Subject: Self-cleaning cat litter box with camera

Hello,

We supply pet appliances to a large household brand, which sells them under its own name. It now wants a self-cleaning cat litter box with Wi-Fi and a camera, for owners who are out all day. We expect 50,000 a year. It is a middle-priced product and the brand reopens the price every year, so parts and assembly time count for a lot. A cheaper version without the camera will follow and should share the tooling.

It must serve cats up to 8 kg, with 5 kg (about 5 litres) of clumping litter in grains up to 8 mm. The doorway should be at least 190 mm wide and high, its sill no more than 200 mm above the floor, and a cat needs 350 mm each way at chest height to turn round. The whole box may be 570 mm wide, 650 mm deep and 590 mm high, and weigh 9 kg empty.

A cleaning should take under 90 seconds, ten times a day for five years. It must remove clumps up to 60 mm across and store 3.5 litres of waste before anything can spill back. Owners empty the waste without disturbing the litter, and rinse whatever holds the litter in the shower, taking it out without tools.

It must weigh the cat at each visit, and stop if a cat comes near or climbs in, or if someone opens it. No paw or finger may reach the drive. The camera must see inside in the dark. Rooms run from 5 to 40 °C, with dust, urine and ammonia.

Please use our 12 V, 24 W adapter with its 5.5 × 2.1 mm plug, and our carbon deodoriser block, 55 × 30 × 18 mm.

Regards,
Purchasing, pet appliances

---

The hard part is separating clumps from 5 kg of loose grains with a machine that an owner can rinse. A rake through a flat tray is the obvious candidate. It puts tines and their drive in wet litter, and it scrapes clumps that stick to the floor. A drum that turns about a level axis lets gravity do the sifting and keeps the drive outside. I take the drum.

**Where the clumps go**

They could fall through a port into a drawer underneath. A 60 mm clump needs about 65 mm of drawer, and that lifts everything above it. My sill stands 174 mm over the floor without a drawer, so it would rise to about 239 mm against a limit of 200. The waste therefore leaves through the hollow rear hub, into a bin behind the drum. That costs depth, where I have room: the box comes to 582 mm of the 650 allowed.

Inside, a flat sieve stands as a chord 150 mm from the axis. As the drum turns, the bed runs over the sieve's slots, 9.5 × 22 mm, and the grains drop behind it. The shut part above the slots carries them round while the clumps roll on into a scoop. I estimate that this part holds 6.3 litres, against 5 of litter. With the drum at 320 degrees the scoop's keel points down and falls at about 30 degrees to the hub. Turning home returns the litter, and a short rock levels it.

The drum is a barrel 513 mm across. At 60 mm below the axis, under the scoop's trough, it leaves 396 mm between sieve and wall and 414 mm from doorway to rear wall. The doorway is 230 mm wide and 214 mm high, with a flat sill.

**Carrying and turning the drum**

The litter behind the sieve has its centre about 195 mm from the axis. Lifting it takes at most 5 × 9.81 × 0.195 = 9.6 N m, so I design for 10.

Driving through the support rollers would be cheapest. With litter in, the two rollers carry about 61 N between them; at a friction of 0.3 and a radius of 0.24 m that gives 4.4 N m, less than half. The hub is taken up by the waste, so the drum gets a toothed rim round its rear neck: module 2, 139 teeth, on a pinion of 21. A bought worm gearmotor of 2.3 N m and 7 rpm gives 2.3 × 139/21 × 0.9 = 13.7 N m at about 6.3 degrees a second. The worm also holds the drum without a brake: a cat 100 mm off centre asks for 8 × 9.81 × 0.1 = 7.8 N m; the rated 13.7 would take 175 mm.

The current limit caps the drum at 20 N m, which is 144 N on a tooth. Over 9.4 mm of width, with a form factor of 0.33, the pinion's root sees 144 / (9.4 × 2 × 0.33) = 23 MPa. Moist nylon yields at about 40 MPa, so the pinion takes that peak, and on an acetal wheel it runs dry. Backlash is at least 0.4 mm, to let grit through.

In front the drum lies on two acetal rollers with 5 mm steel pins, 26 degrees either side of the lowest line. At the rear an acetal collar, 139 mm across, runs in an open saddle. An 8 kg cat on the sill puts about 90 N on each roller. The pin sees 90 × 18.2 / 4 = 410 N mm, or 33 MPa. The same cat, with no litter in the drum, would lift the collar with about 12 N, since the doorway overhangs the rollers by 107 mm. So a hinged arch shuts the saddle from above, held by a thumb catch. With the rear cover and the bin's lid off, the owner opens the arch and lifts the drum out, with no wires attached.

The rollers run on the sloping shoulder and push the drum rearward, with about 16 N running and 46 N with a cat on the sill. The collar's thrust rib takes this into the rear support, which is screwed to the base's floor, its deck and two hollow guards. The guards also fill the corners through which a paw could reach the teeth.

**Mouldings that earn their tools**

At 50,000 a year almost every large piece is injection moulded. The drum's two halves are one polypropylene moulding, turned half a turn about the axis, so one tool serves both. Each seam has a 3 mm lap, fingers behind it, a snap hook and a sliding latch; the entrance ring and the toothed rim bind the ends. Polypropylene suits urine, washing and snaps. Base, rear support and covers are ABS, which stays flatter and stiffer. The bed has a 2 mm silicone liner that can be replaced.

The latches stand 3.4 mm proud, so the cradle, 4.5 mm from the drum, has a channel 1.5 mm deeper where they pass. Spilt litter leaves by slots in the floor, and a dam keeps it off the main board.

**Eyes, scale and wires**

All electrics stay in the fixed part. Four 50 kg load cells in the feet weigh the cat. Camera and lamps sit in a pod on the rear support and look through a pane in the drum's rear wall, which lines up only at home. The version without a camera leaves out the module and keeps the mouldings. Two magnets in the drum mark home and discharge, an infrared beam across the bin reports a heap, and a magnet in the rear cover enables the motor. Leads run along the base's floor and up inside the rear support, with keyed plugs at the board. The motor may draw 0.94 A, or 11.3 W, and the 5 V rail about 6 W, together about 17 of the adapter's 24 W.

**Building and servicing it**

Cells, feet, board and rollers go into the base bottom, then the finished rear support. The base top closes over them and is screwed from below. The drum is built on its own and lowered in with the lock open. Bin, lid, carbon block and cover follow by hand. To empty the waste, the owner lifts off cover and lid, tips the bin back and lifts it out. A new liner or sieve needs a screwdriver.

**Check against the request**

- Size 513 × 582 × 530 mm, mass 8.05 kg: met, against 570 × 650 × 590 mm and 9 kg.
- Doorway 230 × 214 mm, sill 174 mm, turning room 396 × 414 mm: met, against 190 × 190, 200 and 350 × 350 mm.
- 5 kg of litter: met, 13.7 N m against 10 and about 1 of friction in the saddle (80 N × 0.2 × 0.07 m). Cat of 8 kg: met at the pins, 33 MPa against about 200 for stainless steel, and in the rollers' bores, 90 / (5 × 14) = 1.3 MPa against about 60 for acetal; creep of the shell's wall on the rollers is to be tested.
- Grains of 8 mm: met, slots 9.5 mm.
- Cleaning time: met, 470 degrees of travel in 75 seconds, which leaves 15 for the pause at discharge. Five years are 18,250 cleanings, or 380 hours. The motor's life, tooth fatigue and gear wear in grit are to be tested.
- Clumps of 60 mm: met on size. The scoop's mouth is 92 mm or more over most of its length, and the bin leaves 62 mm at its tightest. If the scoop's leading wall ran on toward the sieve at the rear, the mouth would narrow to about 20 mm there, and a clump would first have to roll forward. The wall is therefore cut back to 80 mm beside the axis, which leaves 150 - 80 = 70 mm to the sieve, and 63 mm where the shell curves in at the rear wall. This may let more loose litter into the waste. To be tested.
- Waste: room for about 4.3 litres level with the sill and 3.8 at the lowest edge of the beam's openings. Clumps heap up under the spout, so the 3.5 litres are to be tested.
- Emptying and rinsing without tools: met. Adapter plug and carbon block: met, with a 5.5 × 2.1 mm socket and a pocket of 55.6 × 30.6 mm.
- Weighing and stopping: sensors for weight, approach, cover and motor current are there; accuracy and response are to be tested. The doorway turns with the drum, so no fixed edge shears past it.
- Reach to the drive: to be tested with a probe.
- Night view: to be tested. In a 40 °C room I estimate 78 °C at the camera, even with an aluminium plate to spread its 2.5 W. This is the tightest thermal point. The module's limit must come from its maker; if it is lower, the plate must grow or the camera must pause.
- Wi-Fi: in the camera module; its range beside the aluminium plate is to be tested. The cheaper version has none as drawn, so the brand must say whether it needs it.
- Shared tooling: met, the version without a camera uses the same moulds.
- Cold, dust and ammonia: to be tested.
- Price and assembly time: not costed. Before release they need a priced parts list and a timed build; the 81 screws are the first place to save.

Three more weak spots stay open. No shutter closes the hub, so odour control rests on the lid and the carbon; if that falls short in use, the spout needs a flap. While the drum turns, end thrust bends the saddle and rear wall by an estimated 0.8 mm, out of a 1.6 mm gap behind the toothed rim's screw heads; a cat on the sill makes it 0.8 × 46 / 16 = 2.3 mm and closes that gap, though the drum then stands still. The rear support needs stiffer ribs round the saddle, and the drum's rear wall round the hub. And the near-ultraviolet lamps hardly sterilise anything, so they should go unless the brand wants them.

design.py (build123d, millimetres) builds the pieces and their assembly, and ends with product, the parts list, where each made piece names the folder of its shop programs. Its other words: bodies: what moves as one, the first standing still; joins: how the copies of a body hold; joints: a tree, each at 0 in the pose drawn; after: joints that move first; holds_by: the pair that keeps a setting, or hand, or load; stops: copies that meet at the end of a range; couples: gears, screws, belts and cables; cables: drawn only; order: each copy with the way it comes from, and how far; show: about six seconds of the product at work; limbs: a latch, tab or flap that bends as part of its piece; carries: the load of its use; yearly: how many are made in a year; spec: the ratings, loads, sizes and flows of such a product; turn: leaves its place by turning; aside: pushed off its place meanwhile; drives: what moves each axis; tools: tool points with their payload. Part 1 of 3:

FILE: design.py
"""Self-cleaning cat litter box: a barrel drum that turns in a cradle, sifts its litter, and drops the clumps through its rear hub into a bin."""
from functools import cache
from math import acos, asin, atan, atan2, cos, degrees, hypot, pi, radians, sin, sqrt, tan

from build123d import *


# Drum. Its pieces are built about its axis, Y; angles about it count from +X toward +Z.
HEIGHT, DRUM_R = 530, 256.5
AXIS = HEIGHT - DRUM_R
CROWN_R, SHOULDER_R, BLEND = 500, 137, 13.5
SHOULDER_Y = (CROWN_R - SHOULDER_R) * sin(radians(BLEND))
SHOULDER_X = DRUM_R - CROWN_R + (CROWN_R - SHOULDER_R) * cos(radians(BLEND))
SHELL = 2.8
NECK_IN, NECK_OUT, NECK_END, NECK_BEAD = 131, 133.5, 225, 135  # the shells' neck at each end
NECK_KEY, NECK_KEY_Y = 16, 221  # the notch that clocks ring and gear
LAP, FINGERS_Y = 3, (-128, -120, -112, -50, 20, 90, 150)  # height of the lapped seams, and the fingers behind them, three on the rollers' track
SNAP_Y, SNAP_Z, SNAP_L, SNAP_W, SNAP_BARB_W, SNAP_BARB, SNAP_PLAY = 60, 10, 15, 16, 10, 1, 0.15  # the hook that ties each seam between latch and gear
MARK_X, MARK_Z, MARK_D, MARK_SQUARE = -154, 7.5, 8, 13
LATCH_Y, LATCH_D, LATCH_H = -88, 35, 3.4
LEG_Z, LEG_W, LEG_T, LEG_HOOK, LATCH_SLIDE, PIP = 8.6, 7, 2, 1.6, 8, 0.5  # the latch's hooked legs, its travel and its detent
RING_R, RING_FRONT, RING_BACK, RIBS = 138.5, -227.5, -200, 5
RIB_FROM, RIB_TO = (129.5, -226.5), (119, -211)
DOOR_R, SILL, SILL_BLEND = 115, 99.5, 70
LINER, LINER_TOP, LINER_SWEEP = 2, -173, 1200  # its rim rises toward the sides on that radius
FRAME, FRAME_H, TAB_W, TAB_H = 2.6, 22, 25, 5
FRAME_LAND = 0.7  # taken off both slanting edges of the frame, so that each ends in a land
FRAME_IN = SHELL + LINER + FRAME
BEAD, RIDGE, RIDGE_DROP = 3, 0.3, (5, 5.7)  # the liner's bead over the frame, and the sealing ridge on its back
NOSE, STUD_H = (-42, -187), 8
STUDS = [(0, 190.5), *((s * x, y) for s in (-1, 1) for x, y in ((140, 145), (181, 25), (163, -116), NOSE))]
WALL_Y, WALL_R, DISC = 214.5, 135, 2.5
HUB_R, HUB_BORE, HUB_STEP = 73.5, 55.5, 220
HUB_SCREW_R, SCOOP_SCREWS = 66, (238, 285, 332)
COLLAR_SCREW_R, COLLAR_SCREWS = 85, (30, 150, 210, 330)
SPOUT_SLOPE, SPOUT_FROM, SPOUT_END, SPOUT_WALL = 26, (58.5, 224), 266, 2.8  # the flared bore that leads through the journal into the bin
POD_X, POD_PITCH, SIGHT_OUT, SIGHT_IN, SIGHT_END = 107, 40, 39, 26, 229.5
SIEVE_X, SIEVE_T, GUIDE_Y, LUGS = 150, 2.5, 205, [(193, 85), (161, 136)]
LEDGE_Y, LEDGE_H = 84, 5.5  # the ledge in the roof that backs the sieve's upper edge
SIEVE_RIBS, SIEVE_RIB_H = (-55, 55, 160), 18
MESH_W, MESH_H, MESH_BAR, MESH_TOP = 9.5, 22, 3, -60  # passes grains of 8 mm; the shut part above holds 6.3 litres
SCOOP_WALL, SCOOP_TRAIL, SCOOP_LEAD, SCOOP_FLANGE = 2.4, 111, 152, (205, 348)
RIM_LEAN = 3.5  # of the scoop's rim from its crest under the drum's roof, where the mould's halves shut
# The scoop's sections: y, rise of the trough's centre, its radius, offset of the trailing wall
SCOOP_ROWS = [(222, 1.5, 58.6, 62), (195, 16.5, 56.5, 61.6), (160, 36.5, 53.5, 61.2), (100, 70, 47, 60.5), (0, 127.5, 38, 59.3), (-90, 179, 29, 58.2), (-195, 239, 19, 57)]
SCOOP_MOUTH = [(-80, 225), (-78, 122), (-58, 65), (-54, -210)]  # x, y of the leading wall's edge: 92 mm and more from the sieve, ahead of y = 65, and 70 mm at the rear wall

# Drive and bearings
MODULE, GEAR_TEETH, PINION_TEETH, BACKLASH = 2, 139, 21, 0.4
RATIO = GEAR_TEETH / PINION_TEETH
PINION_Z = AXIS - MODULE * (GEAR_TEETH + PINION_TEETH) / 2 - 0.4  # lower by the journal's play and the wheel's run-out
GEAR_Y, GEAR_W, GEAR_SCREW_R, GEAR_SCREWS = 220.3, 9.4, 126.5, range(30, 360, 60)
DISCHARGE, MAGNET_Y = 320, 226.5
TRACKS = [(119, 250, 0), (96, 295, DISCHARGE)]  # home and discharge, each on a radius of its own: radius, angle of the sensor, turn of the drum
PINION_Y, PINION_W, SHAFT_END, SHAFT_D, SHAFT_FLAT = 220, 11, 223, 8, 3
PINION_BEVEL = 1.2  # off the front of its teeth's tips, where they pass the drum's shoulder
PINION_WASHER = (12, 1)
DRIVE_PIN_D, DRIVE_PIN_L = 3, 20
DRIVE_PIN_Y = PINION_Y + PINION_W - DRIVE_PIN_D / 2
MOTOR_HOLES = [(x, z) for x in (-14, 14) for z in (9, -33)]
JOURNAL_R, THRUST_R, SADDLE_W, RUNNING, GUTTER_R = 69.5, 72.5, 10, 0.3, 76.5
ROLLER_Y, ROLLER_ANGLE, ROLLER_R, ROLLER_W, PIN_D, PIN_L = -120, 26, 16, 14, 5, 20
ROLLER_BITE = 0.04  # the drum's wall gives a little on each roller

# Base. Its pieces are built where they stand.
BASE_W, BASE_FRONT, BASE_REAR, FRONT_N, REAR_N = 236, 227, 355, 3, 4.5  # half width, ends, and how full each end is
WALL, UNDER, SEAM, DECK, CRADLE_GAP, CRADLE = 3, 7, 68, 110, 4.5, 2.9
CHANNEL, CHANNEL_Y, CHANNEL_W, CHANNEL_RAMPS = 1.5, LATCH_Y + 2, 36, (6, 16)  # in the cradle, for the latches; the drum's thrust sets them a little to the rear
FLOOR = UNDER + WALL
CORNER, RIB_ROOT = WALL / 2, 0.8  # radii of inside corners: between walls, and at the foot of a low rib
TUCK, TUCK_REAR = 77, 20  # how far the grey half curves under
TOP_ROWS = [(SEAM, 0, 0, 0), (80, 1.3, 0.3, 0.5), (92, 5, 0.8, 1.1), (102, 10.5, 2, 1.8), (DECK, 17, 4.5, 2.5)]  # z, and the lean of side, front and rear
NOTCH_MOUTH, NOTCH_TOP, NOTCH_Z, NOTCH_END = 69, 38, 30, -152
PANEL_Z, PANEL_W, PANEL_H, PANEL_DEEP = 89.5, 149, 27.5, 1.3
KEYS_X, KEY_RING, KEY_D, WINDOW_W, WINDOW_H = (-56, -33.5, 33.5, 56), 14.6, 12.6, 30, 11
GUIDE_FRONT, GUIDE_BACK, KEY_EAR = -220.5, -218.7, (74, -210, 81)  # the light guide behind the keys
KEY_PEG_X, KEY_LED_X, KEY_PROP_X = 63.5, (-44.8, -23, 23, 44.8), 45
FEET, FOOT_R = [(x, y) for x in (-146, 146) for y in (-110, 200)], 25
CELL, CELL_Z, CELL_T, CELL_HOLES, CELL_LEAD, CUP_TOP = 34, 13, 2.5, [(-12.5, -12.5), (12.5, 12.5)], 8, 17
PILLARS = [(s * x, y, z) for s in (-1, 1) for x, y, z in ((76, -128, 26), (156, -45, 48), (156, 70, 50), (146, 148, 66))]
VENTS_Y, VENT_PITCH, VENT_L, VENT_W, TOP_GATE_Y = (142, 198), 7.5, 30, 3, 18
DRAIN_L, DRAIN_W, DRAINS_Y, DAM_Y = 24, 8, (-14, 0), 217.5  # slots that let spilt litter out, and the dam that keeps it from the main board
HORN_PLAN, HORN_TOP, HORN_DRAFT = [(140, 180.5), (205, 180.5), (205, 203), (180, 231.2), (140, 231.2)], 240, 0.6  # the gear's guards
KEY_LEAD_X, CELL_LEAD_X, LEAD_Y, LEAD_Z, CLIPS_Y = 84, 135, 243.5, 13, (-25, 90)
JACK_AT, JACK_LEAN = (-200, 200, 46), 1.5

# Rear support, lock, bin and cover
TOWER_Y, TOWER_BACK, TOWER_W, TURRET_X, TURRET_TOP, PLATE = 231.5, 249.5, 150, 84.5, AXIS + 60, 2.5
TOWER_IN = TOWER_Y + WALL
TOWER_RIBS, TOWER_RIBS_LOW, TOWER_BEAM, TOWER_RIB = (25, 58), (51, 62), AXIS - 27.5, 2  # x and lower end of the upright ribs, z of the level one, their thickness
TIES = [(s * x, z) for s in (-1, 1) for x, z in ((TOWER_RIBS[1], DECK + 6), (146.5, HORN_TOP + 6))]  # screws that hold the support to the deck and the guards
TOWER_FEET = [(x, TOWER_Y + 5) for x in (-135, -80, 80, 135)]
TOWER_SCREWS = [(-139, 45), (139, 45), (-139, AXIS - 12), (139, TURRET_TOP - 12), (-TOWER_RIBS[1], 190), (TOWER_RIBS[1], 190), (TURRET_X + 10, TURRET_TOP - 12)]
HUMP_W, HUMP_TOP, HUMP_BACK = 26, 134, 266
BEAM_X, BEAM_Y, BEAM_Z = 76.5, 263.5, 180  # the bin's beam: inside the bin, under the spout and below the sill
CAP_W, CAP_LOW, CAP_TOP, CAP_BACK, CAP_WALL = 21, 174.5, 219, 268.5, 1.5
PIVOT, PIVOT_D, LOCK_OPEN, LOCK_R, GRIP_LEAN = (-83, 9), 6.7, 92, 80.5, 15
LOCK_Y, LOCK_W = TOWER_IN + 0.3, 6.4
CATCH_X, CATCH_T, CATCH_BARB, CATCH_Z, CATCH_TIP, CATCH_BEND = 77.5, 2.8, 2.1, 36, 64, 3.4
POD_W, POD_H, POD_EAR, POD_SEAT, POD_WALL = 38, 78, 46, 238, 2
LAMP_Y, LAMP_HOLES, CAMERA_Y, CAMERA_HOLES = 240, [(-12, -12), (12, 12)], 243, [(-12, -12), (12, 12)]
CAMERA_CHIP, CAMERA_CHIP_H, GAP_PAD = (14, 12), 1.5, 3  # the camera's processor, and the free thickness of the pad on it
SPREADER, SPREADER_T, SPREADER_R, SPREADER_X, SPREADER_Z = (54, 150), 1, 3, 117, 240  # the plate that takes the camera's heat
SPREADER_PEGS, SPREADER_PEG_D, SPREADER_HOLE, SPREADER_SLOT = [(0, 67), (0, -67)], 3, 3.4, 5  # a hole beside the camera, a slot at the far end
BIN_WALL, BIN_LOW, BIN_TOP, LID_TOP = 2, 16, 286, 363
BIN_HEEL, BIN_TIP, SILL_Z = 315, 5.7, 186.5  # it tips back about the ends of its ribs by that angle, and then lifts clear of the spout
BIN_ROWS = [(BIN_LOW, 188, 336, 255.7), (50, 205, 336.6, 255.3), (118, 207, 337.6, 254.6), (150, 212, 345.5, 254.3), (BIN_TOP, 214, 347.5, 253)]
CARBON, CARBON_AT = (55, 30, 18), (95, 292)
COVER_FRONT, COVER_WALL, COVER_LIP_Y, COVER_MAGNET_Y = 180, 2.5, 238, 226
HOOK_X, HOOK_W, HOOK_BARB = 211, 10, 1

# Boards and their sockets
PCB = 1.6
MAIN_AT, MAIN_SIZE, MAIN_HOLES = (0, 183, 18), (150, 64), [(x, y) for x in (-70, 70) for y in (-27, 27)]
SOCKETS = {"power": (-69, 10), "cover": (-69, -8), "keys": (69, 0), "motor": (-20, 26), "emitter": (-57, 26), "home": (-45, 26), "discharge": (19, 26),
           "receiver": (31, 26), "camera": (43, 26), "lamp": (56, 26), "cell 1": (-45, -26), "cell 2": (-57, -26), "cell 3": (45, -26), "cell 4": (57, -26)}
KEY_BOARD, KEY_SOCKET, PING_X, ECHO_X = (132, 18), (14, 5.5), -4.5, 6.5
LAMP_BOARD, LAMP_SOCKET = (31, 31), (12, 0)
CARD, CARD_SCREW, CARD_PEG, CARD_EYE, CARD_SOCKET = (28, 14), (-2, 0), (3.5, -4.3), 10.5, -10.5  # the five small sensor boards

# Thread-forming screws: pilot and clearance holes, boss diameters
PILOT, CLEAR, BOSS = {2.2: 1.7, 2.9: 2.3, 3.5: 2.7}, {2.2: 2.6, 2.9: 3.4, 3.5: 4.2}, {2.2: 5, 2.9: 6.4, 3.5: 7.6}
UP, DOWN, REAR, FRONT, LEFT, RIGHT = (0, 0, 1), (0, 0, -1), (0, 1, 0), (0, -1, 0), (-1, 0, 0), (1, 0, 0)
CUT = Mode.SUBTRACT


# Shapes that many pieces use

def across(y):
    """The sketch plane at y, with x to the right and z up; its normal looks to the front."""
    return Plane.XZ.offset(-y)


def polar(r, angle, y=0, z=0):
    return Vector(r * cos(radians(angle)), y, z + r * sin(radians(angle)))


def slab(x0, x1, y0, y1, z0, z1):
    return Solid.make_box(abs(x1 - x0), abs(y1 - y0), abs(z1 - z0), Plane((min(x0, x1), min(y0, y1), min(z0, z1))))


def rod(at, way, d, length, draft=0.0):
    """A round boss or hole, d across at its start, that grows by its draft along way."""
    plane = Plane(at, z_dir=way)
    return Solid.make_cone(d / 2, d / 2 + length * tan(radians(draft)), length, plane) if draft else Solid.make_cylinder(d / 2, length, plane)


def rib(at, way, along, long, thick, length, draft=0.6):
    """A flat rib with its crest, long x thick, at at; it thickens along way toward its root."""
    grow, plane = 2 * length * tan(radians(draft)), Plane(at, x_dir=along, z_dir=way)
    return Solid.make_loft([Face.make_rect(long, thick, plane).outer_wire(), Face.make_rect(long + grow, thick + grow, plane.offset(length)).outer_wire()], True)


def rounded(solid, r, mouth):
    """A boss or pocket with all edges rounded but those of its open end, which looks toward mouth."""
    return solid.fillet(r, solid.edges() - solid.faces().sort_by(Axis((0, 0, 0), mouth))[-1].edges())


def level(edges, axis, at):
    """Those of the edges that lie wholly in the plane across the axis at that place."""
    return ShapeList(edge for edge in edges if all(abs((edge @ t).dot(axis.direction) - at) < 0.001 for t in (0, 0.3, 0.5, 1)))


def turned(points, start=0, arc=360):
    """A section of (r, y) points, turned about the drum's axis."""
    return Solid.revolve(Face(Wire.make_polygon([polar(r, start, y) for r, y in points])), arc, Axis((0, 0, 0), FRONT))


def oval(plane, long, wide, upright=False):
    with BuildSketch() as outline:
        SlotOverall(long, wide, rotation=90 * upright)
    return plane * outline.face().outer_wire()


def facing(at, way):
    """The place of a screw that bears at at, with its head toward way."""
    return Plane(at, z_dir=way).location


def drum_y(r, inset=0.0):
    return SHOULDER_Y + sqrt((SHOULDER_R - inset) ** 2 - (r - SHOULDER_X) ** 2)


def drum_r(y, inset=0.0):
    if abs(y) < SHOULDER_Y + (SHOULDER_R - inset) * sin(radians(BLEND)):
        return DRUM_R - CROWN_R + sqrt((CROWN_R - inset) ** 2 - y ** 2)
    return SHOULDER_X + sqrt((SHOULDER_R - inset) ** 2 - (abs(y) - SHOULDER_Y) ** 2)


def stud_z(x, y):
    """How far from the seam's plane a stud in the shell ends."""
    return sqrt(drum_r(y, SHELL) ** 2 - x ** 2) - STUD_H


def spout_r(y, wall=0.0):
    return SPOUT_FROM[0] + (y - SPOUT_FROM[1]) * tan(radians(SPOUT_SLOPE)) + wall


def tie_y(z):
    """Where the lugs of the deck and the guards meet the rear support."""
    return HORN_PLAN[-1][1] - (z - DECK) * tan(radians(HORN_DRAFT))


def drum_line(inset, r):
    """The drum's outline in its seam, inset from the skin: shoulder, crown and shoulder, from radius r to radius r."""
    def shoulder(angle, end):
        return (SHOULDER_X + (SHOULDER_R - inset) * cos(angle), end * (SHOULDER_Y + (SHOULDER_R - inset) * sin(angle)))
    first, last = radians(BLEND), acos((r - SHOULDER_X) / (SHOULDER_R - inset))
    return [Edge.make_three_point_arc(shoulder(last, -1), shoulder((first + last) / 2, -1), shoulder(first, -1)),
            Edge.make_three_point_arc(shoulder(first, -1), (DRUM_R - inset, 0), shoulder(first, 1)),
            Edge.make_three_point_arc(shoulder(first, 1), shoulder((first + last) / 2, 1), shoulder(last, 1))]


def seam_band(outer, inner, r):
    ends = [Edge.make_line((r, s * drum_y(r, outer)), (r, s * drum_y(r, inner))) for s in (-1, 1)]
    return Face(Wire(drum_line(outer, r) + drum_line(inner, r) + ends))


@cache
def barrel(inset):
    """All that lies within the drum's skin, inset from it."""
    r = SHOULDER_X + 5
    y = drum_y(r, inset)
    return Solid.revolve(Face(Wire(drum_line(inset, r) + Wire.make_polygon([(r, y), (0, y), (0, -y), (r, -y)], close=False).edges())), 360, Axis.Y)


@cache
def cradle(inset):
    """The drum's room in the base, with the channel in which the latches pass; its long rear ramp lets it drain."""
    floor = [(drum_r(y, inset - CHANNEL), y) for y in (CHANNEL_Y - CHANNEL_W / 2, CHANNEL_Y, CHANNEL_Y + CHANNEL_W / 2)]
    front, rear = (CHANNEL_Y + s * (CHANNEL_W / 2 + ramp) for s, ramp in zip((-1, 1), CHANNEL_RAMPS))
    channel = turned([(0, front), (drum_r(front, inset + 0.2), front), *floor, (drum_r(rear, inset + 0.2), rear), (0, rear)])
    return Pos(0, 0, AXIS) * (barrel(inset) + channel)


def under_cradle(x, y):
    """The height of the cradle's underside."""
    return AXIS - sqrt(drum_r(y, -CRADLE_GAP - CRADLE) ** 2 - x ** 2)


def plan(z, half, front, rear):
    """The base's outline at height z: two superellipses that meet at its widest place."""
    points = []
    for step in range(48):
        c, s = cos(step * pi / 24), sin(step * pi / 24)
        n, reach = (REAR_N, rear) if s > 0 else (FRONT_N, front)
        k = (abs(c) ** n + abs(s) ** n) ** (-1 / n)
        points.append(Vector(half * k * c, reach * k * s, z))
    return Wire([Edge.make_spline(points, periodic=True, parameters=list(range(49)))])


def seam_plan(z, inset):
    return Face(plan(z, BASE_W - inset, BASE_FRONT - inset, BASE_REAR - inset))


def rear_line(z, half, rear, front):
    """The right half of an outline like the base's, from y = front round to the middle of the rear."""
    first = atan2(front / rear, (1 - (front / rear) ** REAR_N) ** (1 / REAR_N))
    turns = [first + (pi / 2 - first) * k / 12 for k in range(13)]
    return [Vector(half * cos(t), rear * sin(t), 0) * (abs(cos(t)) ** REAR_N + sin(t) ** REAR_N) ** (-1 / REAR_N) + Vector(0, 0, z) for t in turns]


def involute(plane, teeth, phase, relief):
    """The outline of a spur gear with 20 degree flanks; relief is the draft, taken off all round."""
    pitch = MODULE * teeth / 2
    base, tip, root = pitch * cos(radians(20)), pitch + MODULE - relief, pitch - 1.25 * MODULE - relief

    def flank(r, middle, side):
        roll = acos(base / max(r, base))
        half = (pi * MODULE / 4 - BACKLASH / 4 - relief) / pitch + tan(radians(20)) - radians(20) - tan(roll) + roll
        return Vector(r * cos(middle + side * half), r * sin(middle + side * half))
    edges, low = [], max(base, root + 0.6)
    for k in range(teeth):
        here, following = (radians(phase) + 2 * pi * n / teeth for n in (k, k + 1))
        gap = Vector(root, 0).rotate(Axis.Z, degrees(here + following) / 2)
        edges += [Edge.make_three_point_arc(*(flank(r, here, -1) for r in (low, pitch, tip))), Edge.make_line(flank(tip, here, -1), flank(tip, here, 1)),
                  Edge.make_three_point_arc(*(flank(r, here, 1) for r in (tip, pitch, low))), Edge.make_three_point_arc(flank(low, here, 1), gap, flank(low, following, -1))]
    return plane * Wire(edges)


# Where the small parts sit

LATCH_TILT = degrees(atan(-LATCH_Y / sqrt(CROWN_R ** 2 - LATCH_Y ** 2)))
LATCH_AT = Plane((CROWN_R - DRUM_R - CROWN_R * cos(radians(LATCH_TILT)), LATCH_Y, 0), x_dir=UP, z_dir=Vector(LEFT).rotate(Axis.Z, LATCH_TILT)).location
ROLLER_REACH = ROLLER_R + SHOULDER_X + sqrt(SHOULDER_R ** 2 - (ROLLER_Y + SHOULDER_Y) ** 2)
ROLLERS = [polar(ROLLER_REACH - ROLLER_BITE, 270 + s * ROLLER_ANGLE, ROLLER_Y, AXIS) for s in (-1, 1)]
DRAINS = [*((0, y) for y in DRAINS_Y), *((0.9 * at.X, at.Y) for at in ROLLERS), *((s * 14, DAM_Y + 6) for s in (-1, 1))]
MAGNETS = [polar(r, angle - turn, MAGNET_Y) for r, angle, turn in TRACKS]
HALL_CARDS = [Plane(polar(r, angle, TOWER_IN + 3.5 + PCB, AXIS - CARD_EYE), x_dir=UP, z_dir=FRONT) for r, angle, _ in TRACKS]
BEAM_CARDS = [Plane((s * BEAM_X, BEAM_Y - PCB - 0.4, BEAM_Z + CARD_EYE + 1), x_dir=DOWN, z_dir=REAR) for s in (-1, 1)]
LAMP_AT = Plane((POD_X, LAMP_Y, AXIS - POD_PITCH / 2), x_dir=RIGHT, z_dir=REAR)
CAMERA_AT = Plane((POD_X, CAMERA_Y, AXIS + POD_PITCH / 2), x_dir=RIGHT, z_dir=REAR)
SPREADER_AT = Plane((SPREADER_X, TOWER_BACK, SPREADER_Z), x_dir=RIGHT, z_dir=FRONT)
KEY_BOARD_AT = Plane((0, GUIDE_BACK, PANEL_Z), x_dir=RIGHT, z_dir=REAR)
JACK_PLANE = Plane(JACK_AT, x_dir=REAR, z_dir=Vector(LEFT).rotate(Axis.Y, -JACK_LEAN))
COVER_W, COVER_REAR = BASE_W - TOP_ROWS[-1][1] - 0.5, BASE_REAR - TOP_ROWS[-1][3] - 0.5


def cover_x(y, inset):
    return (COVER_W - inset) * (1 - (y / (COVER_REAR - inset)) ** REAR_N) ** (1 / REAR_N)


COVER_MAGNET = Vector(3.3 - cover_x(COVER_MAGNET_Y, COVER_WALL), COVER_MAGNET_Y, DECK + 0.7)
COVER_CARD = Plane((COVER_MAGNET.X + CARD_EYE, COVER_MAGNET_Y, DECK - WALL - 3.5 - PCB), x_dir=LEFT, z_dir=UP)


def key_face(x):
    """The y of the panel's floor at a key."""
    return -(BASE_FRONT - 0.7 - PANEL_DEEP) * (1 - abs(x / (BASE_W - 5.3)) ** FRONT_N) ** (1 / FRONT_N)


def on_card(card, spot, z):
    return card.from_local_coords((*spot, z))


def card_mount(card, face, reach):
    """The screw boss and the peg of a sensor board that lies on them with its top (face 1) or its underside (face 0)."""
    way = card.z_dir * (2 * face - 1)
    screw, peg = (on_card(card, spot, face * PCB) for spot in (CARD_SCREW, CARD_PEG))
    return [rod(screw, way, BOSS[2.2], reach + 0.5, 1), rod(peg, way, 3.4, reach + 0.5, 1), rod(peg, -way, 1.9, 2.2)], rod(screw, way, PILOT[2.2], 5.5)


# The drum

def latch_windows(reach=262):
    """A keyhole on each side: the latch's hook passes its wide rear end, and is slid forward behind the narrow one."""
    front, top = LATCH_Y - LEG_W - 0.6, LEG_Z + LEG_T + 0.25
    outline = [(front, LEG_Z), (LATCH_Y, LEG_Z), (LATCH_Y, LEG_Z - LEG_HOOK - 0.2), (LATCH_Y + LATCH_SLIDE + 0.3, LEG_Z - LEG_HOOK - 0.2), (LATCH_Y + LATCH_SLIDE + 0.3, top), (front, top)]
    return [Solid.extrude(Face(Wire.make_polygon([(s * 238, y, z) for y, z in outline])), (s * (reach - 238), 0, 0)) for s in (-1, 1)]


def seam_finger(y):
    """Stands behind the other shell's tongue, so that neither edge can give way alone; its tip is the lead-in."""
    at = Vector(-drum_r(y), y, 0)
    inward = Vector(1, drum_r(y + 0.5) - drum_r(y - 0.5), 0).normalized()

    def stack(rows):
        return Solid.make_loft([Face.make_rect(b - a, 1.5 + 0.02 * z, Plane(at + inward * (a + b) / 2 + (0, 0, z), x_dir=inward, z_dir=UP)).outer_wire() for z, a, b in rows], True)
    groove, back = SHELL + 0.1, SHELL + 2.7
    return stack([(-2.5, groove + 1.2, back - 0.1), (0, groove, back), (LAP + 0.3, groove, back - 0.04)]), stack([(LAP + 0.3, 2, back - 0.04), (44, 2, back - 0.45)])


def seam_hook():
    """A longer piece of the tongue, with a square barb that snaps into the other shell's window."""
    def bent(section):
        return Solid.revolve(Face(Wire.make_polygon([(DRUM_R - inset, 0, z) for inset, z in section])), 15, Axis((DRUM_R - CROWN_R, 0, 0), UP))
    catch, crest = -SNAP_Z - SNAP_PLAY, 1.5 - SNAP_BARB
    arm = bent([(1.55, 24), (1.55, 0), (1.55, -LAP), (1.75, catch), (2.1, -SNAP_L), (3.35, -SNAP_L), (3.75, 24)])
    barb = bent([(2.4, catch), (crest, catch), (crest + 0.05, catch - 0.8), (2.4, catch - 4)])
    return [arm & rib((DRUM_R - 6, SNAP_Y, -SNAP_L), UP, REAR, SNAP_W, 20, SNAP_L + 24), barb & rib((DRUM_R - 6, SNAP_Y, -SNAP_L), UP, REAR, SNAP_BARB_W, 20, SNAP_L)]


def hook_window(reach=262):
    """The hook's arm shuts it from within; a push on the barb frees the seam."""
    return slab(-247, -reach, SNAP_Y - SNAP_BARB_W / 2 - 0.7, SNAP_Y + SNAP_BARB_W / 2 + 0.7, SNAP_Z, SNAP_Z + 3.5)


def ledge(side, grow=0.0):
    """The ledge that backs the sieve's upper edge (side 1), or the same one under the liner (side -1)."""
    wall = rib((-side * (SIEVE_X - 1.1), 0, side * 180), (0, 0, side), REAR, 2 * (LEDGE_Y + grow), 1.3 + 2 * grow, 34, 0.55)
    return (wall & barrel(SHELL / 2)) - barrel(SHELL + LEDGE_H + grow)


def make_drum_shell():
    """The upper half; the lower is the same moulding, turned about the drum's axis."""
    with BuildPart() as shell:
        with BuildSketch():
            with BuildLine():
                add(drum_line(0, NECK_OUT) + drum_line(SHELL, NECK_IN))
                outside, inside = drum_y(NECK_OUT), drum_y(NECK_IN, SHELL)
                Polyline((NECK_OUT, outside), (NECK_OUT, NECK_END), (NECK_IN, NECK_END), (NECK_IN, inside))
                Polyline((NECK_OUT, -outside), (NECK_OUT, 3.2 - NECK_END), (NECK_BEAD, 2.2 - NECK_END), (NECK_BEAD, 1.4 - NECK_END),
                         (NECK_OUT + 0.4, -NECK_END), (NECK_IN, -NECK_END), (NECK_IN, -inside))
            make_face()
        revolve(axis=Axis((0, 0, 0), FRONT), revolution_arc=180)
        # Lapped seam: a tongue on the right, a rebate on the left
        extrude(seam_band(1.55, SHELL - 0.05, 141), amount=LAP, dir=DOWN)
        extrude(seam_band(1.3, SHELL + 0.5, 140).rotate(Axis.Y, 180), amount=LAP + 0.3, dir=UP, mode=CUT)
        # The hook on the right; on the left its window, in a deeper piece of the rebate
        add(seam_hook())
        add([rib((6 - DRUM_R, SNAP_Y, SNAP_L + 0.5), DOWN, REAR, SNAP_W + 1.4, 20, SNAP_L + 0.5 - LAP) & barrel(1.35), hook_window()], mode=CUT)
        # Guides, lugs and ledge for the sieve, studs for the liner and the scoop's nose, and the seam's fingers
        guides = [rib((side * (SIEVE_X + SIEVE_T / 2 + k * 2.7), end * (GUIDE_Y + 6), LAP + 1), UP, REAR, 12, 1.3, 78, 0.55) for side in (-1, 1) for end in (-1, 1) for k in (-1, 1)]
        lugs = [rib((side * (SIEVE_X - 1.1), end * (y + 12), z), UP, REAR, 24, 1.3, 36, 0.55) for side in (-1, 1) for end in (-1, 1) for y, z in LUGS]
        studs = [rod((*at, stud_z(*at)), UP, BOSS[2.9], 20, 1) for at in STUDS]
        tips, roots = zip(*(seam_finger(y) for y in FINGERS_Y))
        add([feature & barrel(SHELL / 2) for feature in (*guides, *lugs, *studs, *roots)])
        add([ledge(1), *tips])
        add([rod((*at, stud_z(*at)), UP, PILOT[2.9], 7.7) for at in STUDS], mode=CUT)
        add([slab(-NECK_KEY / 2, NECK_KEY / 2, end * NECK_KEY_Y, end * (NECK_END + 1), NECK_IN - 3, NECK_BEAD + 3) for end in (-1, 1)], mode=CUT)
        add(latch_windows(), mode=CUT)
        # The round mark beside the entrance, in its faint square
        add(rib((MARK_X, -205, MARK_Z), FRONT, RIGHT, MARK_SQUARE, MARK_SQUARE, 20) - barrel(0.15), mode=CUT)
        add(rod((MARK_X, -225, MARK_Z), REAR, MARK_D, 20) - barrel(0.4), mode=CUT)
    return shell.part


def latch_throat(front=-LATCH_D / 2 - 1):
    """The room between the latch's legs and over its hooks. It widens toward the front, so that sliding the latch shut draws the seam tight."""
    def section(y):
        grow = -0.012 * (y + 0.5)
        return Wire.make_polygon([(s * (LEG_Z + grow), y, z) for s, z in ((-1, grow), (1, grow), (1, -SHELL - 0.2 - 2 * grow), (-1, -SHELL - 0.2 - 2 * grow))])
    return Solid.make_loft([section(-0.4), section(front)], True)


def make_latch():
    """A round cap whose two hooks tie the upper shell to the lower. A thumb slides it 8 mm to the rear, over its detent, and it lifts off; no leg has to bend."""
    catch, rim = -SHELL - 0.2, LATCH_D / 2
    with BuildPart() as latch:
        with BuildSketch(Plane.XZ):
            with BuildLine():
                RadiusArc((0, LATCH_H), (rim - 2.4, LATCH_H - 0.5), 230)
                RadiusArc((rim - 2.4, LATCH_H - 0.5), (rim, 0.1), 2.8)
                Polyline((rim, 0.1), (rim, -1), (0, -1), (0, LATCH_H))
            make_face()
        revolve(axis=Axis.Z)
        add(LATCH_AT.inverse() * barrel(0), mode=CUT)
        # Legs with their hooks
        with BuildSketch(across(-0.5)):
            Polygon((LEG_Z, 1), (LEG_Z, catch), (LEG_Z - LEG_HOOK, catch), (LEG_Z - LEG_HOOK + 0.2, catch - 2), (LEG_Z + LEG_T - 0.2, catch - 2), (LEG_Z + LEG_T, 1), align=None)
            mirror(about=Plane.YZ)
        extrude(amount=LEG_W)
        add(latch_throat(), mode=CUT)
        # The detent: two pips that drop into the keyholes, with a 30 degree ramp
        skin, end = -0.25, LATCH_SLIDE + 0.25
        for s in (-1, 1):
            with BuildSketch(Plane.YZ.offset(s * (LEG_Z - 1))):
                Polygon((end - 3.6, 0.5), (end - 3, skin - PIP), (end - PIP * sqrt(3), skin - PIP), (end + 0.75 * sqrt(3), 0.5), align=None)
            extrude(amount=2.6, dir=(s, 0, 0))
        # Grooves for the thumb
        add([rib((0, y, LATCH_H - 0.6), UP, RIGHT, 16, 1.2, 1, 30) for y in (-4, 0, 4)], mode=CUT)
    return latch.part


def throat(grow, past=0.0):
    """The funnel from the last rib to the doorway with its flat sill."""
    turn = degrees(acos((SILL - SILL_BLEND) / (DOOR_R - SILL_BLEND)))
    flat = (DOOR_R - SILL_BLEND) * sin(radians(turn))
    r, y, drop = RIB_TO[0] - 0.2 + grow, RIB_TO[1] - 0.3 - past, 0.6 * grow
    marks = [turn - 90, 90, 270 - turn, 260 - turn / 2, 252, 270, 288, 280 + turn / 2, 270 + turn]
    round_end = [Edge.make_three_point_arc(*(polar(r, a, y) for a in marks[k:k + 3])) for k in (0, 2, 4, 6)]
    y, r = RING_BACK + past, DOOR_R + grow
    corner = [Vector(s * flat, y, -SILL - grow - drop) for s in (-1, 1)]
    blend = [Vector(s * flat, y, SILL_BLEND - SILL - drop / 2) + polar(SILL_BLEND + grow, 270 + s * turn / 2) for s in (-1, 1)]
    door = [Edge.make_three_point_arc(*(polar(r, a, y) for a in marks[:3])), Edge.make_three_point_arc(polar(r, marks[2], y), blend[0], corner[0]),
            Edge.make_line(*corner), Edge.make_three_point_arc(corner[1], blend[1], polar(r, marks[0], y))]
    return Solid.make_loft([Wire(round_end), Wire(door)], True)


def make_entrance_ring():
    rim, seat = -drum_y(RING_R) - 0.2, -NECK_END - 0.05
    ribs = [Vector(RIB_FROM) + (Vector(RIB_TO) - Vector(RIB_FROM)) * k / RIBS for k in range(RIBS + 1)]
    with BuildPart() as ring:
        with BuildSketch():
            with BuildLine():
                for a, b in zip(ribs, ribs[1:]):
                    SagittaArc(a, b, 0.48)
                Line(RIB_FROM, (RIB_FROM[0] + 1.2, RING_FRONT))
                Line((RIB_FROM[0] + 1.2, RING_FRONT), (RING_R - 2.3, RING_FRONT))
                RadiusArc((RING_R - 2.3, RING_FRONT), (RING_R - 0.3, RING_FRONT + 1.9), -2)
                # The skirt's lip snaps behind the bead of both shells
                Polyline((RING_R - 0.3, RING_FRONT + 1.9), (RING_R, rim), (NECK_BEAD + 0.7, rim - 0.5), (NECK_BEAD - 0.6, rim - 2.2), (NECK_BEAD - 0.6, 2.7 - NECK_END),
                         (NECK_BEAD + 0.25, 2.15 - NECK_END), (NECK_BEAD + 0.2, seat), (NECK_IN - 0.15, seat), (RIB_TO[0] + 2.7, RIB_TO[1]), RIB_TO)
            make_face()
        revolve(axis=Axis.Y)
        add(throat(2.5) - throat(0, 0.01))
        add([rib((k * (NECK_KEY / 2 - 1), -NECK_KEY_Y - 0.3, s * NECK_OUT), FRONT, UP, 5, 1.6, 4.2) for s in (-1, 1) for k in (-1, 1)])
    return ring.part


def over_liner(drop=0.0):
    """All that lies above the liner's rim, or above a line so much lower."""
    return rod((0, -300, LINER_TOP + LINER_SWEEP), REAR, 2 * (LINER_SWEEP + drop), 600)


def frame_tab(grow=0.0):
    return rib((*STUDS[0], LINER_TOP + TAB_H), DOWN, REAR, 100, TAB_W + 2 * grow, TAB_H + BEAD + 2, 5)


def make_liner():
    """Its rim ends in a bead that hooks over the frame; only the narrow ridge on its back is squeezed, by about 400 N in all."""
    with BuildPart() as bead:
        add(over_liner(BEAD) & barrel(SHELL + LINER / 2))
        add([barrel(FRAME_IN), frame_tab(0.2)], mode=CUT)
    with BuildPart() as liner:
        add(barrel(SHELL))
        add(barrel(SHELL + LINER), mode=CUT)
        # Bead, ridge and the fold over the shell's ledge
        add([bead.part, ((over_liner(RIDGE_DROP[1]) - over_liner(RIDGE_DROP[0])) & barrel(SHELL - RIDGE)) - barrel(SHELL + LINER / 4), ledge(-1, 0.5 + LINER) & barrel(SHELL + LINER / 2)])
        add([over_liner(), ledge(-1, 0.5)], mode=CUT)
        add([rod((x, y, -stud_z(x, y)), DOWN, BOSS[2.9], 20, 1) for x, y in STUDS], mode=CUT)
    return liner.part


def frame_pockets(grow=0.0):
    return [rod((*at, grow - stud_z(*at)), DOWN, BOSS[2.9] + 0.6 + 1.6 * grow, 16, 1) for at in STUDS]


def frame_prism(inset, drop):
    """Stands upright on the line where the drum's skin, so far inset, crosses a level so far under the liner's rim."""
    floor = (barrel(inset) & over_liner(drop)).faces().filter_by(GeomType.CYLINDER).sort_by(Axis.Z)[0]
    return Solid.extrude(floor.translate((0, 0, -FRAME_H)), (0, 0, 2 * FRAME_H))


def make_liner_frame():
    """Lies under the liner's bead, and is screwed to nine studs of the lower shell, which pass through the liner."""
    with BuildPart() as frame:
        add((over_liner(FRAME_H) - over_liner(BEAD)) & frame_prism(FRAME_IN - FRAME + FRAME_LAND, BEAD))
        add(frame_tab())
        add(barrel(FRAME_IN - FRAME), mode=Mode.INTERSECT)
        add([barrel(FRAME_IN), frame_prism(FRAME_IN - FRAME_LAND, FRAME_H)], mode=CUT)
        add([pocket & barrel(FRAME_IN - FRAME / 2) for pocket in frame_pockets(2.5)])
        add(frame_pockets(), mode=CUT)
        add([rod((*at, 2.5 - stud_z(*at)), UP, 6, 12) for at in STUDS], mode=CUT)
        add([rod((*at, 3 - stud_z(*at)), DOWN, CLEAR[2.9], 4) for at in STUDS], mode=CUT)
    return frame.part


def sight(grow, past=0.0):
    """The funnel through which the pod looks in."""
    flare = (SIGHT_OUT - SIGHT_IN) / (SIGHT_END - WALL_Y)
    ends = [(y, SIGHT_OUT - flare * (y - WALL_Y) + 2 * grow) for y in (WALL_Y + (1 if grow else -past), SIGHT_END + past)]
    return Solid.make_loft([Pos(POD_X, 0, 0) * oval(across(y), POD_PITCH + wide, wide, True) for y, wide in ends], True)


def make_rear_wall():
    """Its bore ends in a lip that laps into the collar and centres it."""
    back, step, lip, end = WALL_Y + DISC, HUB_STEP + DISC, SPOUT_FROM[0], SPOUT_FROM[1] - 0.3
    with BuildPart() as wall:
        add(turned([(HUB_BORE, HUB_STEP), (HUB_R, HUB_STEP), (HUB_R + 0.3, WALL_Y + 1), (HUB_R + 1.3, WALL_Y), (WALL_R - 2.5, WALL_Y), (WALL_R, WALL_Y + 1),
                    (WALL_R, drum_y(WALL_R, SHELL)), (NECK_IN - 0.15, drum_y(NECK_IN - 0.15, SHELL)), (NECK_IN - 0.25, NECK_END - 1.5), (NECK_IN - 0.75, NECK_END - 1),
                    (NECK_IN - 2, NECK_END - 1), (NECK_IN - 2.15, back), (HUB_R + DISC + 0.2, back), (HUB_R + DISC, step),
                    (lip - 0.1, step), (lip - 0.15, end - 0.2), (lip - 0.35, end), (HUB_BORE + (end - HUB_STEP) * tan(radians(SPOUT_SLOPE)), end)], 90))
        add(sight(2.2))
        add(sight(0, 1) & slab(0, 200, 0, SIGHT_END - 1, -100, 100), mode=CUT)
        # The seat of the pane that keeps paws and litter in
        extrude(Face(Pos(POD_X, 0, 0) * oval(across(SIGHT_END), POD_PITCH + SIGHT_IN - 3, SIGHT_IN - 3, True)), amount=2, dir=FRONT, mode=CUT)
        # Bosses for the gear and the collar, sockets in which the magnets are glued, and ribs, on which the collar's flange bears
        add([rod(polar(GEAR_SCREW_R, a, NECK_END), FRONT, BOSS[2.9], NECK_END - back + 0.5, 1) for a in GEAR_SCREWS])
        add([rod(at + (0, 3.2, 0), FRONT, 8.8, MAGNET_Y + 3.7 - back, 0.6) for at in MAGNETS])
        add([hole for at in MAGNETS for hole in (rod(at, REAR, 6.1, 3.2, 0.6), rod(at, FRONT, 5, MAGNET_Y - back, -0.6))], mode=CUT)
        add([rib(polar(100, a, NECK_END), FRONT, polar(1, a), 50, 1.45, NECK_END - back + 0.5) for a in GEAR_SCREWS])
        add([rod(polar(GEAR_SCREW_R, a, NECK_END), FRONT, PILOT[2.9], 8.3) for a in GEAR_SCREWS], mode=CUT)
        add([rod(polar(COLLAR_SCREW_R, a, NECK_END), FRONT, BOSS[2.9], NECK_END - back + 0.5, 1) for a in COLLAR_SCREWS])
        add([rod(polar(COLLAR_SCREW_R, a, NECK_END), FRONT, PILOT[2.9], 8.3) for a in COLLAR_SCREWS], mode=CUT)
        add([rod(polar(HUB_SCREW_R, a, step), FRONT, CLEAR[2.9], 3) for a in SCOOP_SCREWS], mode=CUT)
        add(rod((POD_X - 18, WALL_Y - 1, 8), REAR, 4, 14), mode=CUT)
    return wall.part


def make_drum_gear():
    """A toothed rim that holds the shells' rear necks together and drives them by two keys; it fits either way round"""
    web, rear = NECK_END + DISC, GEAR_Y + GEAR_W
    with BuildPart() as hub:
        add(turned([(128.5, NECK_END), (NECK_OUT + 1.5, NECK_END), (NECK_OUT + 1.5, web), (128.5, web)]))
        add([rod(polar(GEAR_SCREW_R, a, NECK_END), REAR, 9, DISC) for a in GEAR_SCREWS])
        add([rib((k * (NECK_KEY / 2 - 1.05), NECK_KEY_Y + 0.3, s * 133), REAR, UP, 3.6, 1.8, 4.2) for s in (-1, 1) for k in (-1, 1)])
        # Crush ribs, that centre it on the necks
        add([rod(polar(NECK_OUT + 1.1, a, NECK_END + 0.5), FRONT, 2, 4.8, -5) for a in range(15, 360, 30)])
        add([rod(polar(GEAR_SCREW_R, a, NECK_END), REAR, CLEAR[2.9], DISC) for a in GEAR_SCREWS], mode=CUT)
    with BuildPart() as gear:
        add(Solid.make_loft([involute(across(GEAR_Y), GEAR_TEETH, 270, 0), involute(across(rear), GEAR_TEETH, 270, 0.11)], True), clean=False)
        add(turned([(0, GEAR_Y), (NECK_OUT + 1.3, GEAR_Y), (NECK_OUT + 0.85, GEAR_Y + 0.5), (NECK_OUT + 0.8, NECK_END + 1), (NECK_OUT + 0.9, rear), (0, rear)]), mode=CUT, clean=False)
        add(hub.part, clean=False)
    return gear.part


def make_hub_collar():
    """The drum's rear journal, with a thrust rib on each side of the saddle, and its waste spout: one flared bore from the rear wall to 10 mm inside the bin"""
    front, seat, a, b = HUB_STEP + DISC + 0.1, NECK_END + DISC, TOWER_Y - RUNNING, TOWER_Y + SADDLE_W + RUNNING
    (lip, start), flange, hollow = SPOUT_FROM, COLLAR_SCREW_R + 4, TOWER_Y + 2
    with BuildPart() as collar:
        add(turned([(lip + 0.3, front), (spout_r(front, SPOUT_WALL), front), (spout_r(hollow, SPOUT_WALL), hollow), (JOURNAL_R - 2.3, hollow), (JOURNAL_R - 2.1, a - 2.2), (JOURNAL_R, a - 2.8), (JOURNAL_R + 0.1, NECK_END),
                    (flange, NECK_END), (flange, seat - 0.15), (THRUST_R, seat + 0.75), (THRUST_R, a - 0.6), (THRUST_R - 0.4, a - 0.2), (JOURNAL_R, a), (JOURNAL_R, b), (THRUST_R - 0.9, b + 0.2),
                    (THRUST_R - 0.5, b + 0.6), (spout_r(b + 4, SPOUT_WALL), b + 4), (spout_r(SPOUT_END, SPOUT_WALL), SPOUT_END), (spout_r(SPOUT_END), SPOUT_END), (lip, start), (lip, front + 0.3)]))
        # Flat seats for the screws, run out toward the mould's slides
        screws = [polar(COLLAR_SCREW_R, angle, seat) for angle in COLLAR_SCREWS]
        add([hole for at in screws for hole in (rod(at, REAR, 5.8, 1), slab(at.X, at.X * 9, seat, seat + 1, at.Z - 2.9, at.Z + 2.9), rod(at, FRONT, CLEAR[2.9], DISC))], mode=CUT)
    return collar.part


@cache
def trough(inset):
    """The scoop's body: a round keel between two walls, that falls from the front of the drum's roof to the hub."""
    sections = []
    for y, rise, r, offset in SCOOP_ROWS:
        centre = polar(rise, SCOOP_TRAIL, y) + polar(offset - r, SCOOP_TRAIL - 90) + polar(0.15 * inset, SCOOP_LEAD)
        a, keel, b = (centre + polar(r - inset, angle) for angle in (SCOOP_TRAIL - 90, (SCOOP_TRAIL + SCOOP_LEAD) / 2 + 180, SCOOP_LEAD + 90))
        far = 420 - rise - 2 * inset
        sections.append(Wire([Edge.make_three_point_arc(a, keel, b), *Wire.make_polygon([b, b + polar(far, SCOOP_LEAD), a + polar(far, SCOOP_TRAIL), a], close=False).edges()]))
    return Solid.make_loft(sections)


def gable(inset):
    """The drum's inside with a crest in place of its crown: nowhere does it run along the axis, which is the pull of the scoop's mould."""
    crest = DRUM_R - inset - 0.1
    eaves = crest - DRUM_R * tan(radians(RIM_LEAN))
    return barrel(inset) & turned([(0, -DRUM_R), (eaves, -DRUM_R), (crest, 0), (eaves, DRUM_R), (0, DRUM_R)])


def make_scoop():
    """Gathers the clumps that roll off the sieve, and lets them slide out through the hub; at discharge its keel falls at 30 degrees all along."""
    start, end = SCOOP_FLANGE
    with BuildPart() as scoop:
        add(gable(SHELL + 1) & slab(-300, 300, -190, WALL_Y - 0.1, -300, 300))
        add(rod((0, HUB_STEP, 0), FRONT, 2 * HUB_R - 1.2, 8, 3))
        with BuildSketch(Plane.XY.offset(-300)):
            Polygon(*SCOOP_MOUTH, (-300, -210), (-300, 225), align=None)
        extrude(amount=600, dir=UP, mode=CUT)
        add(trough(0), mode=Mode.INTERSECT)
        # The flange, with its rim and three bosses
        add(turned([(HUB_BORE + 1, HUB_STEP), (HUB_R - 0.5, HUB_STEP), (HUB_R - 0.2, WALL_Y - 0.3), (HUB_R - 0.4, WALL_Y - 2), (HUB_R - 2.4, WALL_Y - 2), (HUB_R - 2.6, HUB_STEP - DISC), (HUB_BORE + 1, HUB_STEP - DISC)], start, end - start))
        # The nose's forked tab, screwed to the upper shell
        x, y, z = *NOSE, stud_z(*NOSE)
        add(rib((x, y - 6, z - 1.2), REAR, RIGHT, 20, 2.2, 66, 0.55) & barrel(SHELL + 1))
        add([rod((x, y, z - 5), UP, 3.1, 6), slab(x - 1.55, x + 1.55, y - 8, y, z - 5, z + 1)], mode=CUT)
        add(trough(SCOOP_WALL), mode=CUT)
        add([rod(polar(HUB_SCREW_R, a, HUB_STEP - 10), REAR, 7.4, 8, 1) for a in SCOOP_SCREWS])
        add([rod(polar(HUB_SCREW_R, a, HUB_STEP), FRONT, PILOT[2.9], 11) for a in SCOOP_SCREWS], mode=CUT)
    return scoop.part

def make_sieve():
    """A chord of the drum: open below, so that litter runs through; shut above, so that it stays behind while the clumps roll on"""
    back, step = -SIEVE_X - SIEVE_T, LINER_TOP + SIEVE_X ** 2 / (2 * LINER_SWEEP) + 1

    def edge(z, inset):
        r = hypot(back, z)
        if r > SHOULDER_X + (SHOULDER_R - inset) * cos(radians(BLEND)):
            return sqrt(max((CROWN_R - inset) ** 2 - (r - DRUM_R + CROWN_R) ** 2, 0))
        return drum_y(r, inset)
    with BuildPart() as blank:
        add(barrel(SHELL + 0.2) & slab(-300, 0, -300, 300, step, 300))
        add(barrel(FRAME_IN + 0.1) & slab(-300, 0, -300, 300, -300, step))
    outline = (blank.part & slab(back - 20, back, -300, 300, -300, 300)).faces().sort_by(Axis.X)[-1]
    rows = [MESH_TOP - MESH_H / 2 - k * (MESH_H + MESH_BAR) for k in range(5)]
    holes = [(k * (MESH_W + MESH_BAR), z) for z in rows for k in range(-16, 17) if abs(k) * (MESH_W + MESH_BAR) + 15 < edge(z - MESH_H / 2 - 4, FRAME_IN)]
    mesh = [Face.make_rect(MESH_W, MESH_H, Plane.YZ.offset(back).shift_origin((back, y, z))).outer_wire() for y, z in holes]
    with BuildPart() as sieve:
        extrude(Face(outline.outer_wire(), mesh), amount=SIEVE_T, dir=RIGHT, clean=False)
        add([rib((back - SIEVE_RIB_H, 0, z), RIGHT, REAR, 2 * GUIDE_Y - 4, 1.4, SIEVE_RIB_H + 0.5) & barrel(SHELL + 3) for z in SIEVE_RIBS], clean=False)
    return sieve.part


# The base

@cache
def lower_skin(inset):
    """The grey half, as a solid: its sides curve under on a quarter ellipse."""
    rows, deep = [], (SEAM - UNDER - inset) / sin(radians(80))
    for angle in range(0, 81, 10):
        down = deep * sin(radians(angle))
        side, rear = (tuck - (tuck - inset) * cos(radians(angle)) + 0.025 * down for tuck in (TUCK, TUCK_REAR))
        rows.append(plan(SEAM - down, BASE_W - side, BASE_FRONT - side, BASE_REAR - rear))
    return Solid.make_loft(rows)


@cache
def upper_skin(inset):
    """The white half, as a solid: its sides lean in toward the deck."""
    rows = []
    for k, (z, *lean) in enumerate(TOP_ROWS):
        below, above = TOP_ROWS[max(k - 1, 0)], TOP_ROWS[min(k + 1, len(TOP_ROWS) - 1)]
        slopes = [(b - a) / (above[0] - below[0]) for a, b in zip(below[1:], above[1:])]
        drop = inset * (z == DECK)
        rows.append(plan(z - drop, *(size - v + drop * s - inset * hypot(1, s) for size, v, s in zip((BASE_W, BASE_FRONT, BASE_REAR), lean, slopes))))
    return Solid.make_loft(rows)


def screw_wells(inset):
    """The wells in which the base's screws sit"""
    return [rounded(rod((x, y, z - WALL + inset), DOWN, 9 + 1.6 * inset, z, 1), RIB_ROOT, DOWN) for x, y, z in PILLARS]


def sunk(inset):
    """All that is sunk into the grey half from below: hand notch, cell cups, screw wells and the socket's niche."""
    def block(rows):
        return Solid.make_loft([Wire.make_polygon([(x0, y0, z), (x1, y0, z), (x1, y1, z), (x0, y1, z)]) for z, x0, x1, y0, y1 in rows], True)
    mouth, top = NOTCH_MOUTH + 1.6 * inset, NOTCH_TOP + 0.35 * inset
    notch = block([(5, -mouth, mouth, -250, NOTCH_END + 10 + 1.1 * inset), (NOTCH_Z + inset, -top, top, -250, NOTCH_END + 0.7 * inset)])
    x, y, z = JACK_AT
    niche = block([(h, -260, x + inset - (h - z) * tan(radians(JACK_LEAN)), y - w - inset, y + w + inset) for h, w in ((5, 15), (z + 11 + inset, 13))])
    cups = [rod((*foot, CUP_TOP + inset), DOWN, 2 * (FOOT_R + 1 + inset), 15, 1.5) for foot in FEET]
    return [rounded(hollow, CORNER + inset, DOWN) for hollow in (notch, niche, *cups)] + screw_wells(inset)


def tray(inset):
    return lower_skin(inset).cut(*sunk(inset))


def tray_room():
    """The inside of the grey half, rounded wherever a wall meets its floor or its sides."""
    skin, hollows = rounded(lower_skin(WALL), CORNER, UP), sunk(WALL)
    room = skin.cut(*hollows)
    return room.fillet(CORNER, [edge for edge in new_edges(skin, *hollows, combined=room) if (edge @ 0.5).Z < SEAM - 1])


def jack_hole(reach=8):
    return rod(Vector(JACK_AT) + (WALL + 1, 0, 0), LEFT, 8.4, reach)


def roller_saddle(at):
    """Two forks for a roller's pin; the gusset behind each is the pin's end stop"""
    deep, ends = at.Z - FLOOR + 0.5, [at + (0, s * (PIN_L / 2 + 0.2), 0) for s in (-1, 1)]
    with BuildPart() as saddle:
        add([rib(at + (0, s * (PIN_L / 2 - 0.9), 1.2), DOWN, RIGHT, 12, 2.2, deep + 1.2, 0.5) for s in (-1, 1)])
        add([rib(at + (0, s * (PIN_L / 2 + 3), 0.5), DOWN, REAR, 6.4, 2, deep + 0.5, 0.5) for s in (-1, 1)])
        add([rod(ends[0], REAR, PIN_D + 0.1, PIN_L + 0.4), slab(at.X - PIN_D / 2 - 0.05, at.X + PIN_D / 2 + 0.05, ends[0].Y, ends[1].Y, at.Z, at.Z + 3)], mode=CUT)
        add([rod((*foot, 0), UP, 2 * FOOT_R + 5, CUP_TOP + 1) for foot in FEET], mode=CUT)
    return saddle.solids()


def key_prop(x):
    """Stands behind the key board and takes a finger's push"""
    back = GUIDE_BACK + PCB + 0.2
    rows = [(94, back + 1.3, -212), (91, back + 0.1, -210.5), (78, back - 0.05, -204), (SEAM - 0.5, -225, -199), (20, -226, -196)]
    return Solid.make_loft([Face.make_rect(1.5 + 0.019 * (94 - z), y1 - y0, Plane((x, (y0 + y1) / 2, z))).outer_wire() for z, y0, y1 in rows], True)


def make_base_bottom():
    board = [Vector(MAIN_AT) + Vector(hole) for hole in MAIN_HOLES]
    cells = [Vector(x + dx, y + dy, CELL_Z + CELL_T) for x, y in FEET for dx, dy in CELL_HOLES]
    props = [key_prop(s * KEY_PROP_X) for s in (-1, 1)]
    ribs = [*(rib((s * 96, 60, FLOOR + 9), DOWN, REAR, 320, 1.7, 9.5) for s in (-1, 1)), rib((0, DAM_Y, FLOOR + 12), DOWN, RIGHT, 110, 1.6, 12.5),
            *(rib((x, BIN_HEEL - 27, BIN_LOW), DOWN, REAR, 54, 1.8, 6.5) for x in (-110, -45, 45, 110))]
    with BuildPart() as base:
        add(tray(0), clean=False)
        add(tray_room().cut(*props), mode=CUT, clean=False)
        # The seam's lip, roller saddles, seats for the load cells, bosses, clips for the leads, floor ribs, the dam and the ribs on which the bin stands
        add([*(prop & slab(-100, 100, -300, 0, SEAM - 0.2, DECK) for prop in props),
             *(rib((x + s * (d / 2 + 0.75), y, FLOOR + 6), DOWN, REAR, 8, 1.5, 6.5) for x, d in ((KEY_LEAD_X, 3), (-CELL_LEAD_X, 2), (CELL_LEAD_X, 2)) for y in CLIPS_Y for s in (-1, 1)),
             Solid.extrude(seam_plan(SEAM, 1.7) - seam_plan(SEAM, WALL - 0.1), (0, 0, LAP)), *roller_saddle(ROLLERS[0]), *roller_saddle(ROLLERS[1]),
             *(rib((x + s * (CELL / 2 - 3), y, CELL_Z + CELL_T), UP, REAR, 15, 3, 2) for x, y in FEET for s in (-1, 1)),
             *(rod(at, UP, BOSS[2.9], 2) for at in cells), *(rod(at + (0, 0, 9.5), DOWN, BOSS[2.9], 5.5, 1) for at in cells),
             *(rod(at, DOWN, BOSS[2.9], 8.5, 1) for at in board), *ribs], clean=False)
        fillet([edge for edge in level(base.edges(), Axis.Z, FLOOR) if any(wall.is_inside(edge @ 0.5, 0.001) for wall in ribs)], RIB_ROOT)
        # Holes, a hollow under the cradle's gate, the grille for the buzzer and the board's warm air, and drains under cradle, rollers and pinion
        add([*(rod(at, UP, PILOT[2.9], 8) for at in cells), *(rod(at, DOWN, PILOT[2.9], 8.7) for at in board),
             *(rod((x, y + CELL_LEAD, CUP_TOP), UP, 9.5, WALL) for x, y in FEET), jack_hole(), rod((0, TOP_GATE_Y, FLOOR), DOWN, 12, 0.6),
             *(rib((k * VENT_PITCH, y, FLOOR), DOWN, REAR, VENT_L, VENT_W, WALL, 1) for k in range(-7, 8) for y in VENTS_Y),
             *(rib((x, y, FLOOR), DOWN, RIGHT, DRAIN_L, DRAIN_W, WALL, 1) for x, y in DRAINS),
             *(rod(at, DOWN, CLEAR[3.5], WALL) for at in PILLARS + [(x, y, FLOOR) for x, y in TOWER_FEET])], mode=CUT, clean=False)
    return base.part


def bin_outline(z, inset, rows=BIN_ROWS):
    """The outline of the bin, or of its lid, at height z: straight in front, like the base behind."""
    low, high = next(pair for pair in zip(rows, rows[1:]) if z <= pair[1][0])
    half, rear, front = (a + (b - a) * (z - low[0]) / (high[0] - low[0]) for a, b in zip(low[1:], high[1:]))
    right = rear_line(z, half - inset, rear - inset, front + inset)
    left = [Vector(-p.X, p.Y, z) for p in right[-2::-1]]
    face = Face(Wire([Edge.make_spline(right + left, parameters=list(range(25))), Edge.make_line(left[-1], right[0])]))
    return face.fillet_2d(14 - inset, face.vertices()).outer_wire()


def panel_holes():
    window = Solid.extrude(Face(Pos(0, 0, PANEL_Z) * oval(across(-BASE_FRONT - 3), WINDOW_W + 0.3, WINDOW_H + 0.3)), (0, 9, 0))
    return [window] + [rod((x, -BASE_FRONT - 3, PANEL_Z), REAR, KEY_RING + 0.5, 10) for x in KEYS_X]


def horn(side, inset):
    """A hollow guard that fills the corner between drum, deck and rear cover, so that no paw reaches the gear, and props the rear support"""
    def outline(z):
        face = Face(Wire.make_polygon([(side * x, y, z) for x, y in HORN_PLAN]))
        return face.outer_wire().offset_2d(-inset - (z - DECK) * tan(radians(HORN_DRAFT)), kind=Kind.INTERSECTION)
    return Solid.make_loft([outline(DECK - 1 - 2 * inset), outline(HORN_TOP - inset)], True)


def tie_lug(x, z):
    """A forked lug for one of the screws that hold the rear support, with a gusset on each side"""
    low, top = z - 6.5, z + 4.5
    with BuildPart() as lug:
        add(rib((x + 1.2 * x / abs(x), tie_y(top) - 1.3, top), DOWN, RIGHT, 11.4, 2.6, top - low, HORN_DRAFT))
        for dx in (-3.7, 6):
            add(Solid.make_loft([Face.make_rect(thick, long, Plane((x + dx * x / abs(x), tie_y(top) - 1 - long / 2, h))).outer_wire() for h, thick, long in ((top - 1, 1.2, 2), (low, 1.4, 7))], True))
        add([rod((x, tie_y(z) + 1, z), FRONT, 3.2, 5), rib((x, tie_y(z) - 1.5, z), UP, RIGHT, 3.2, 5, 6, 1)], mode=CUT)
    return lug.part
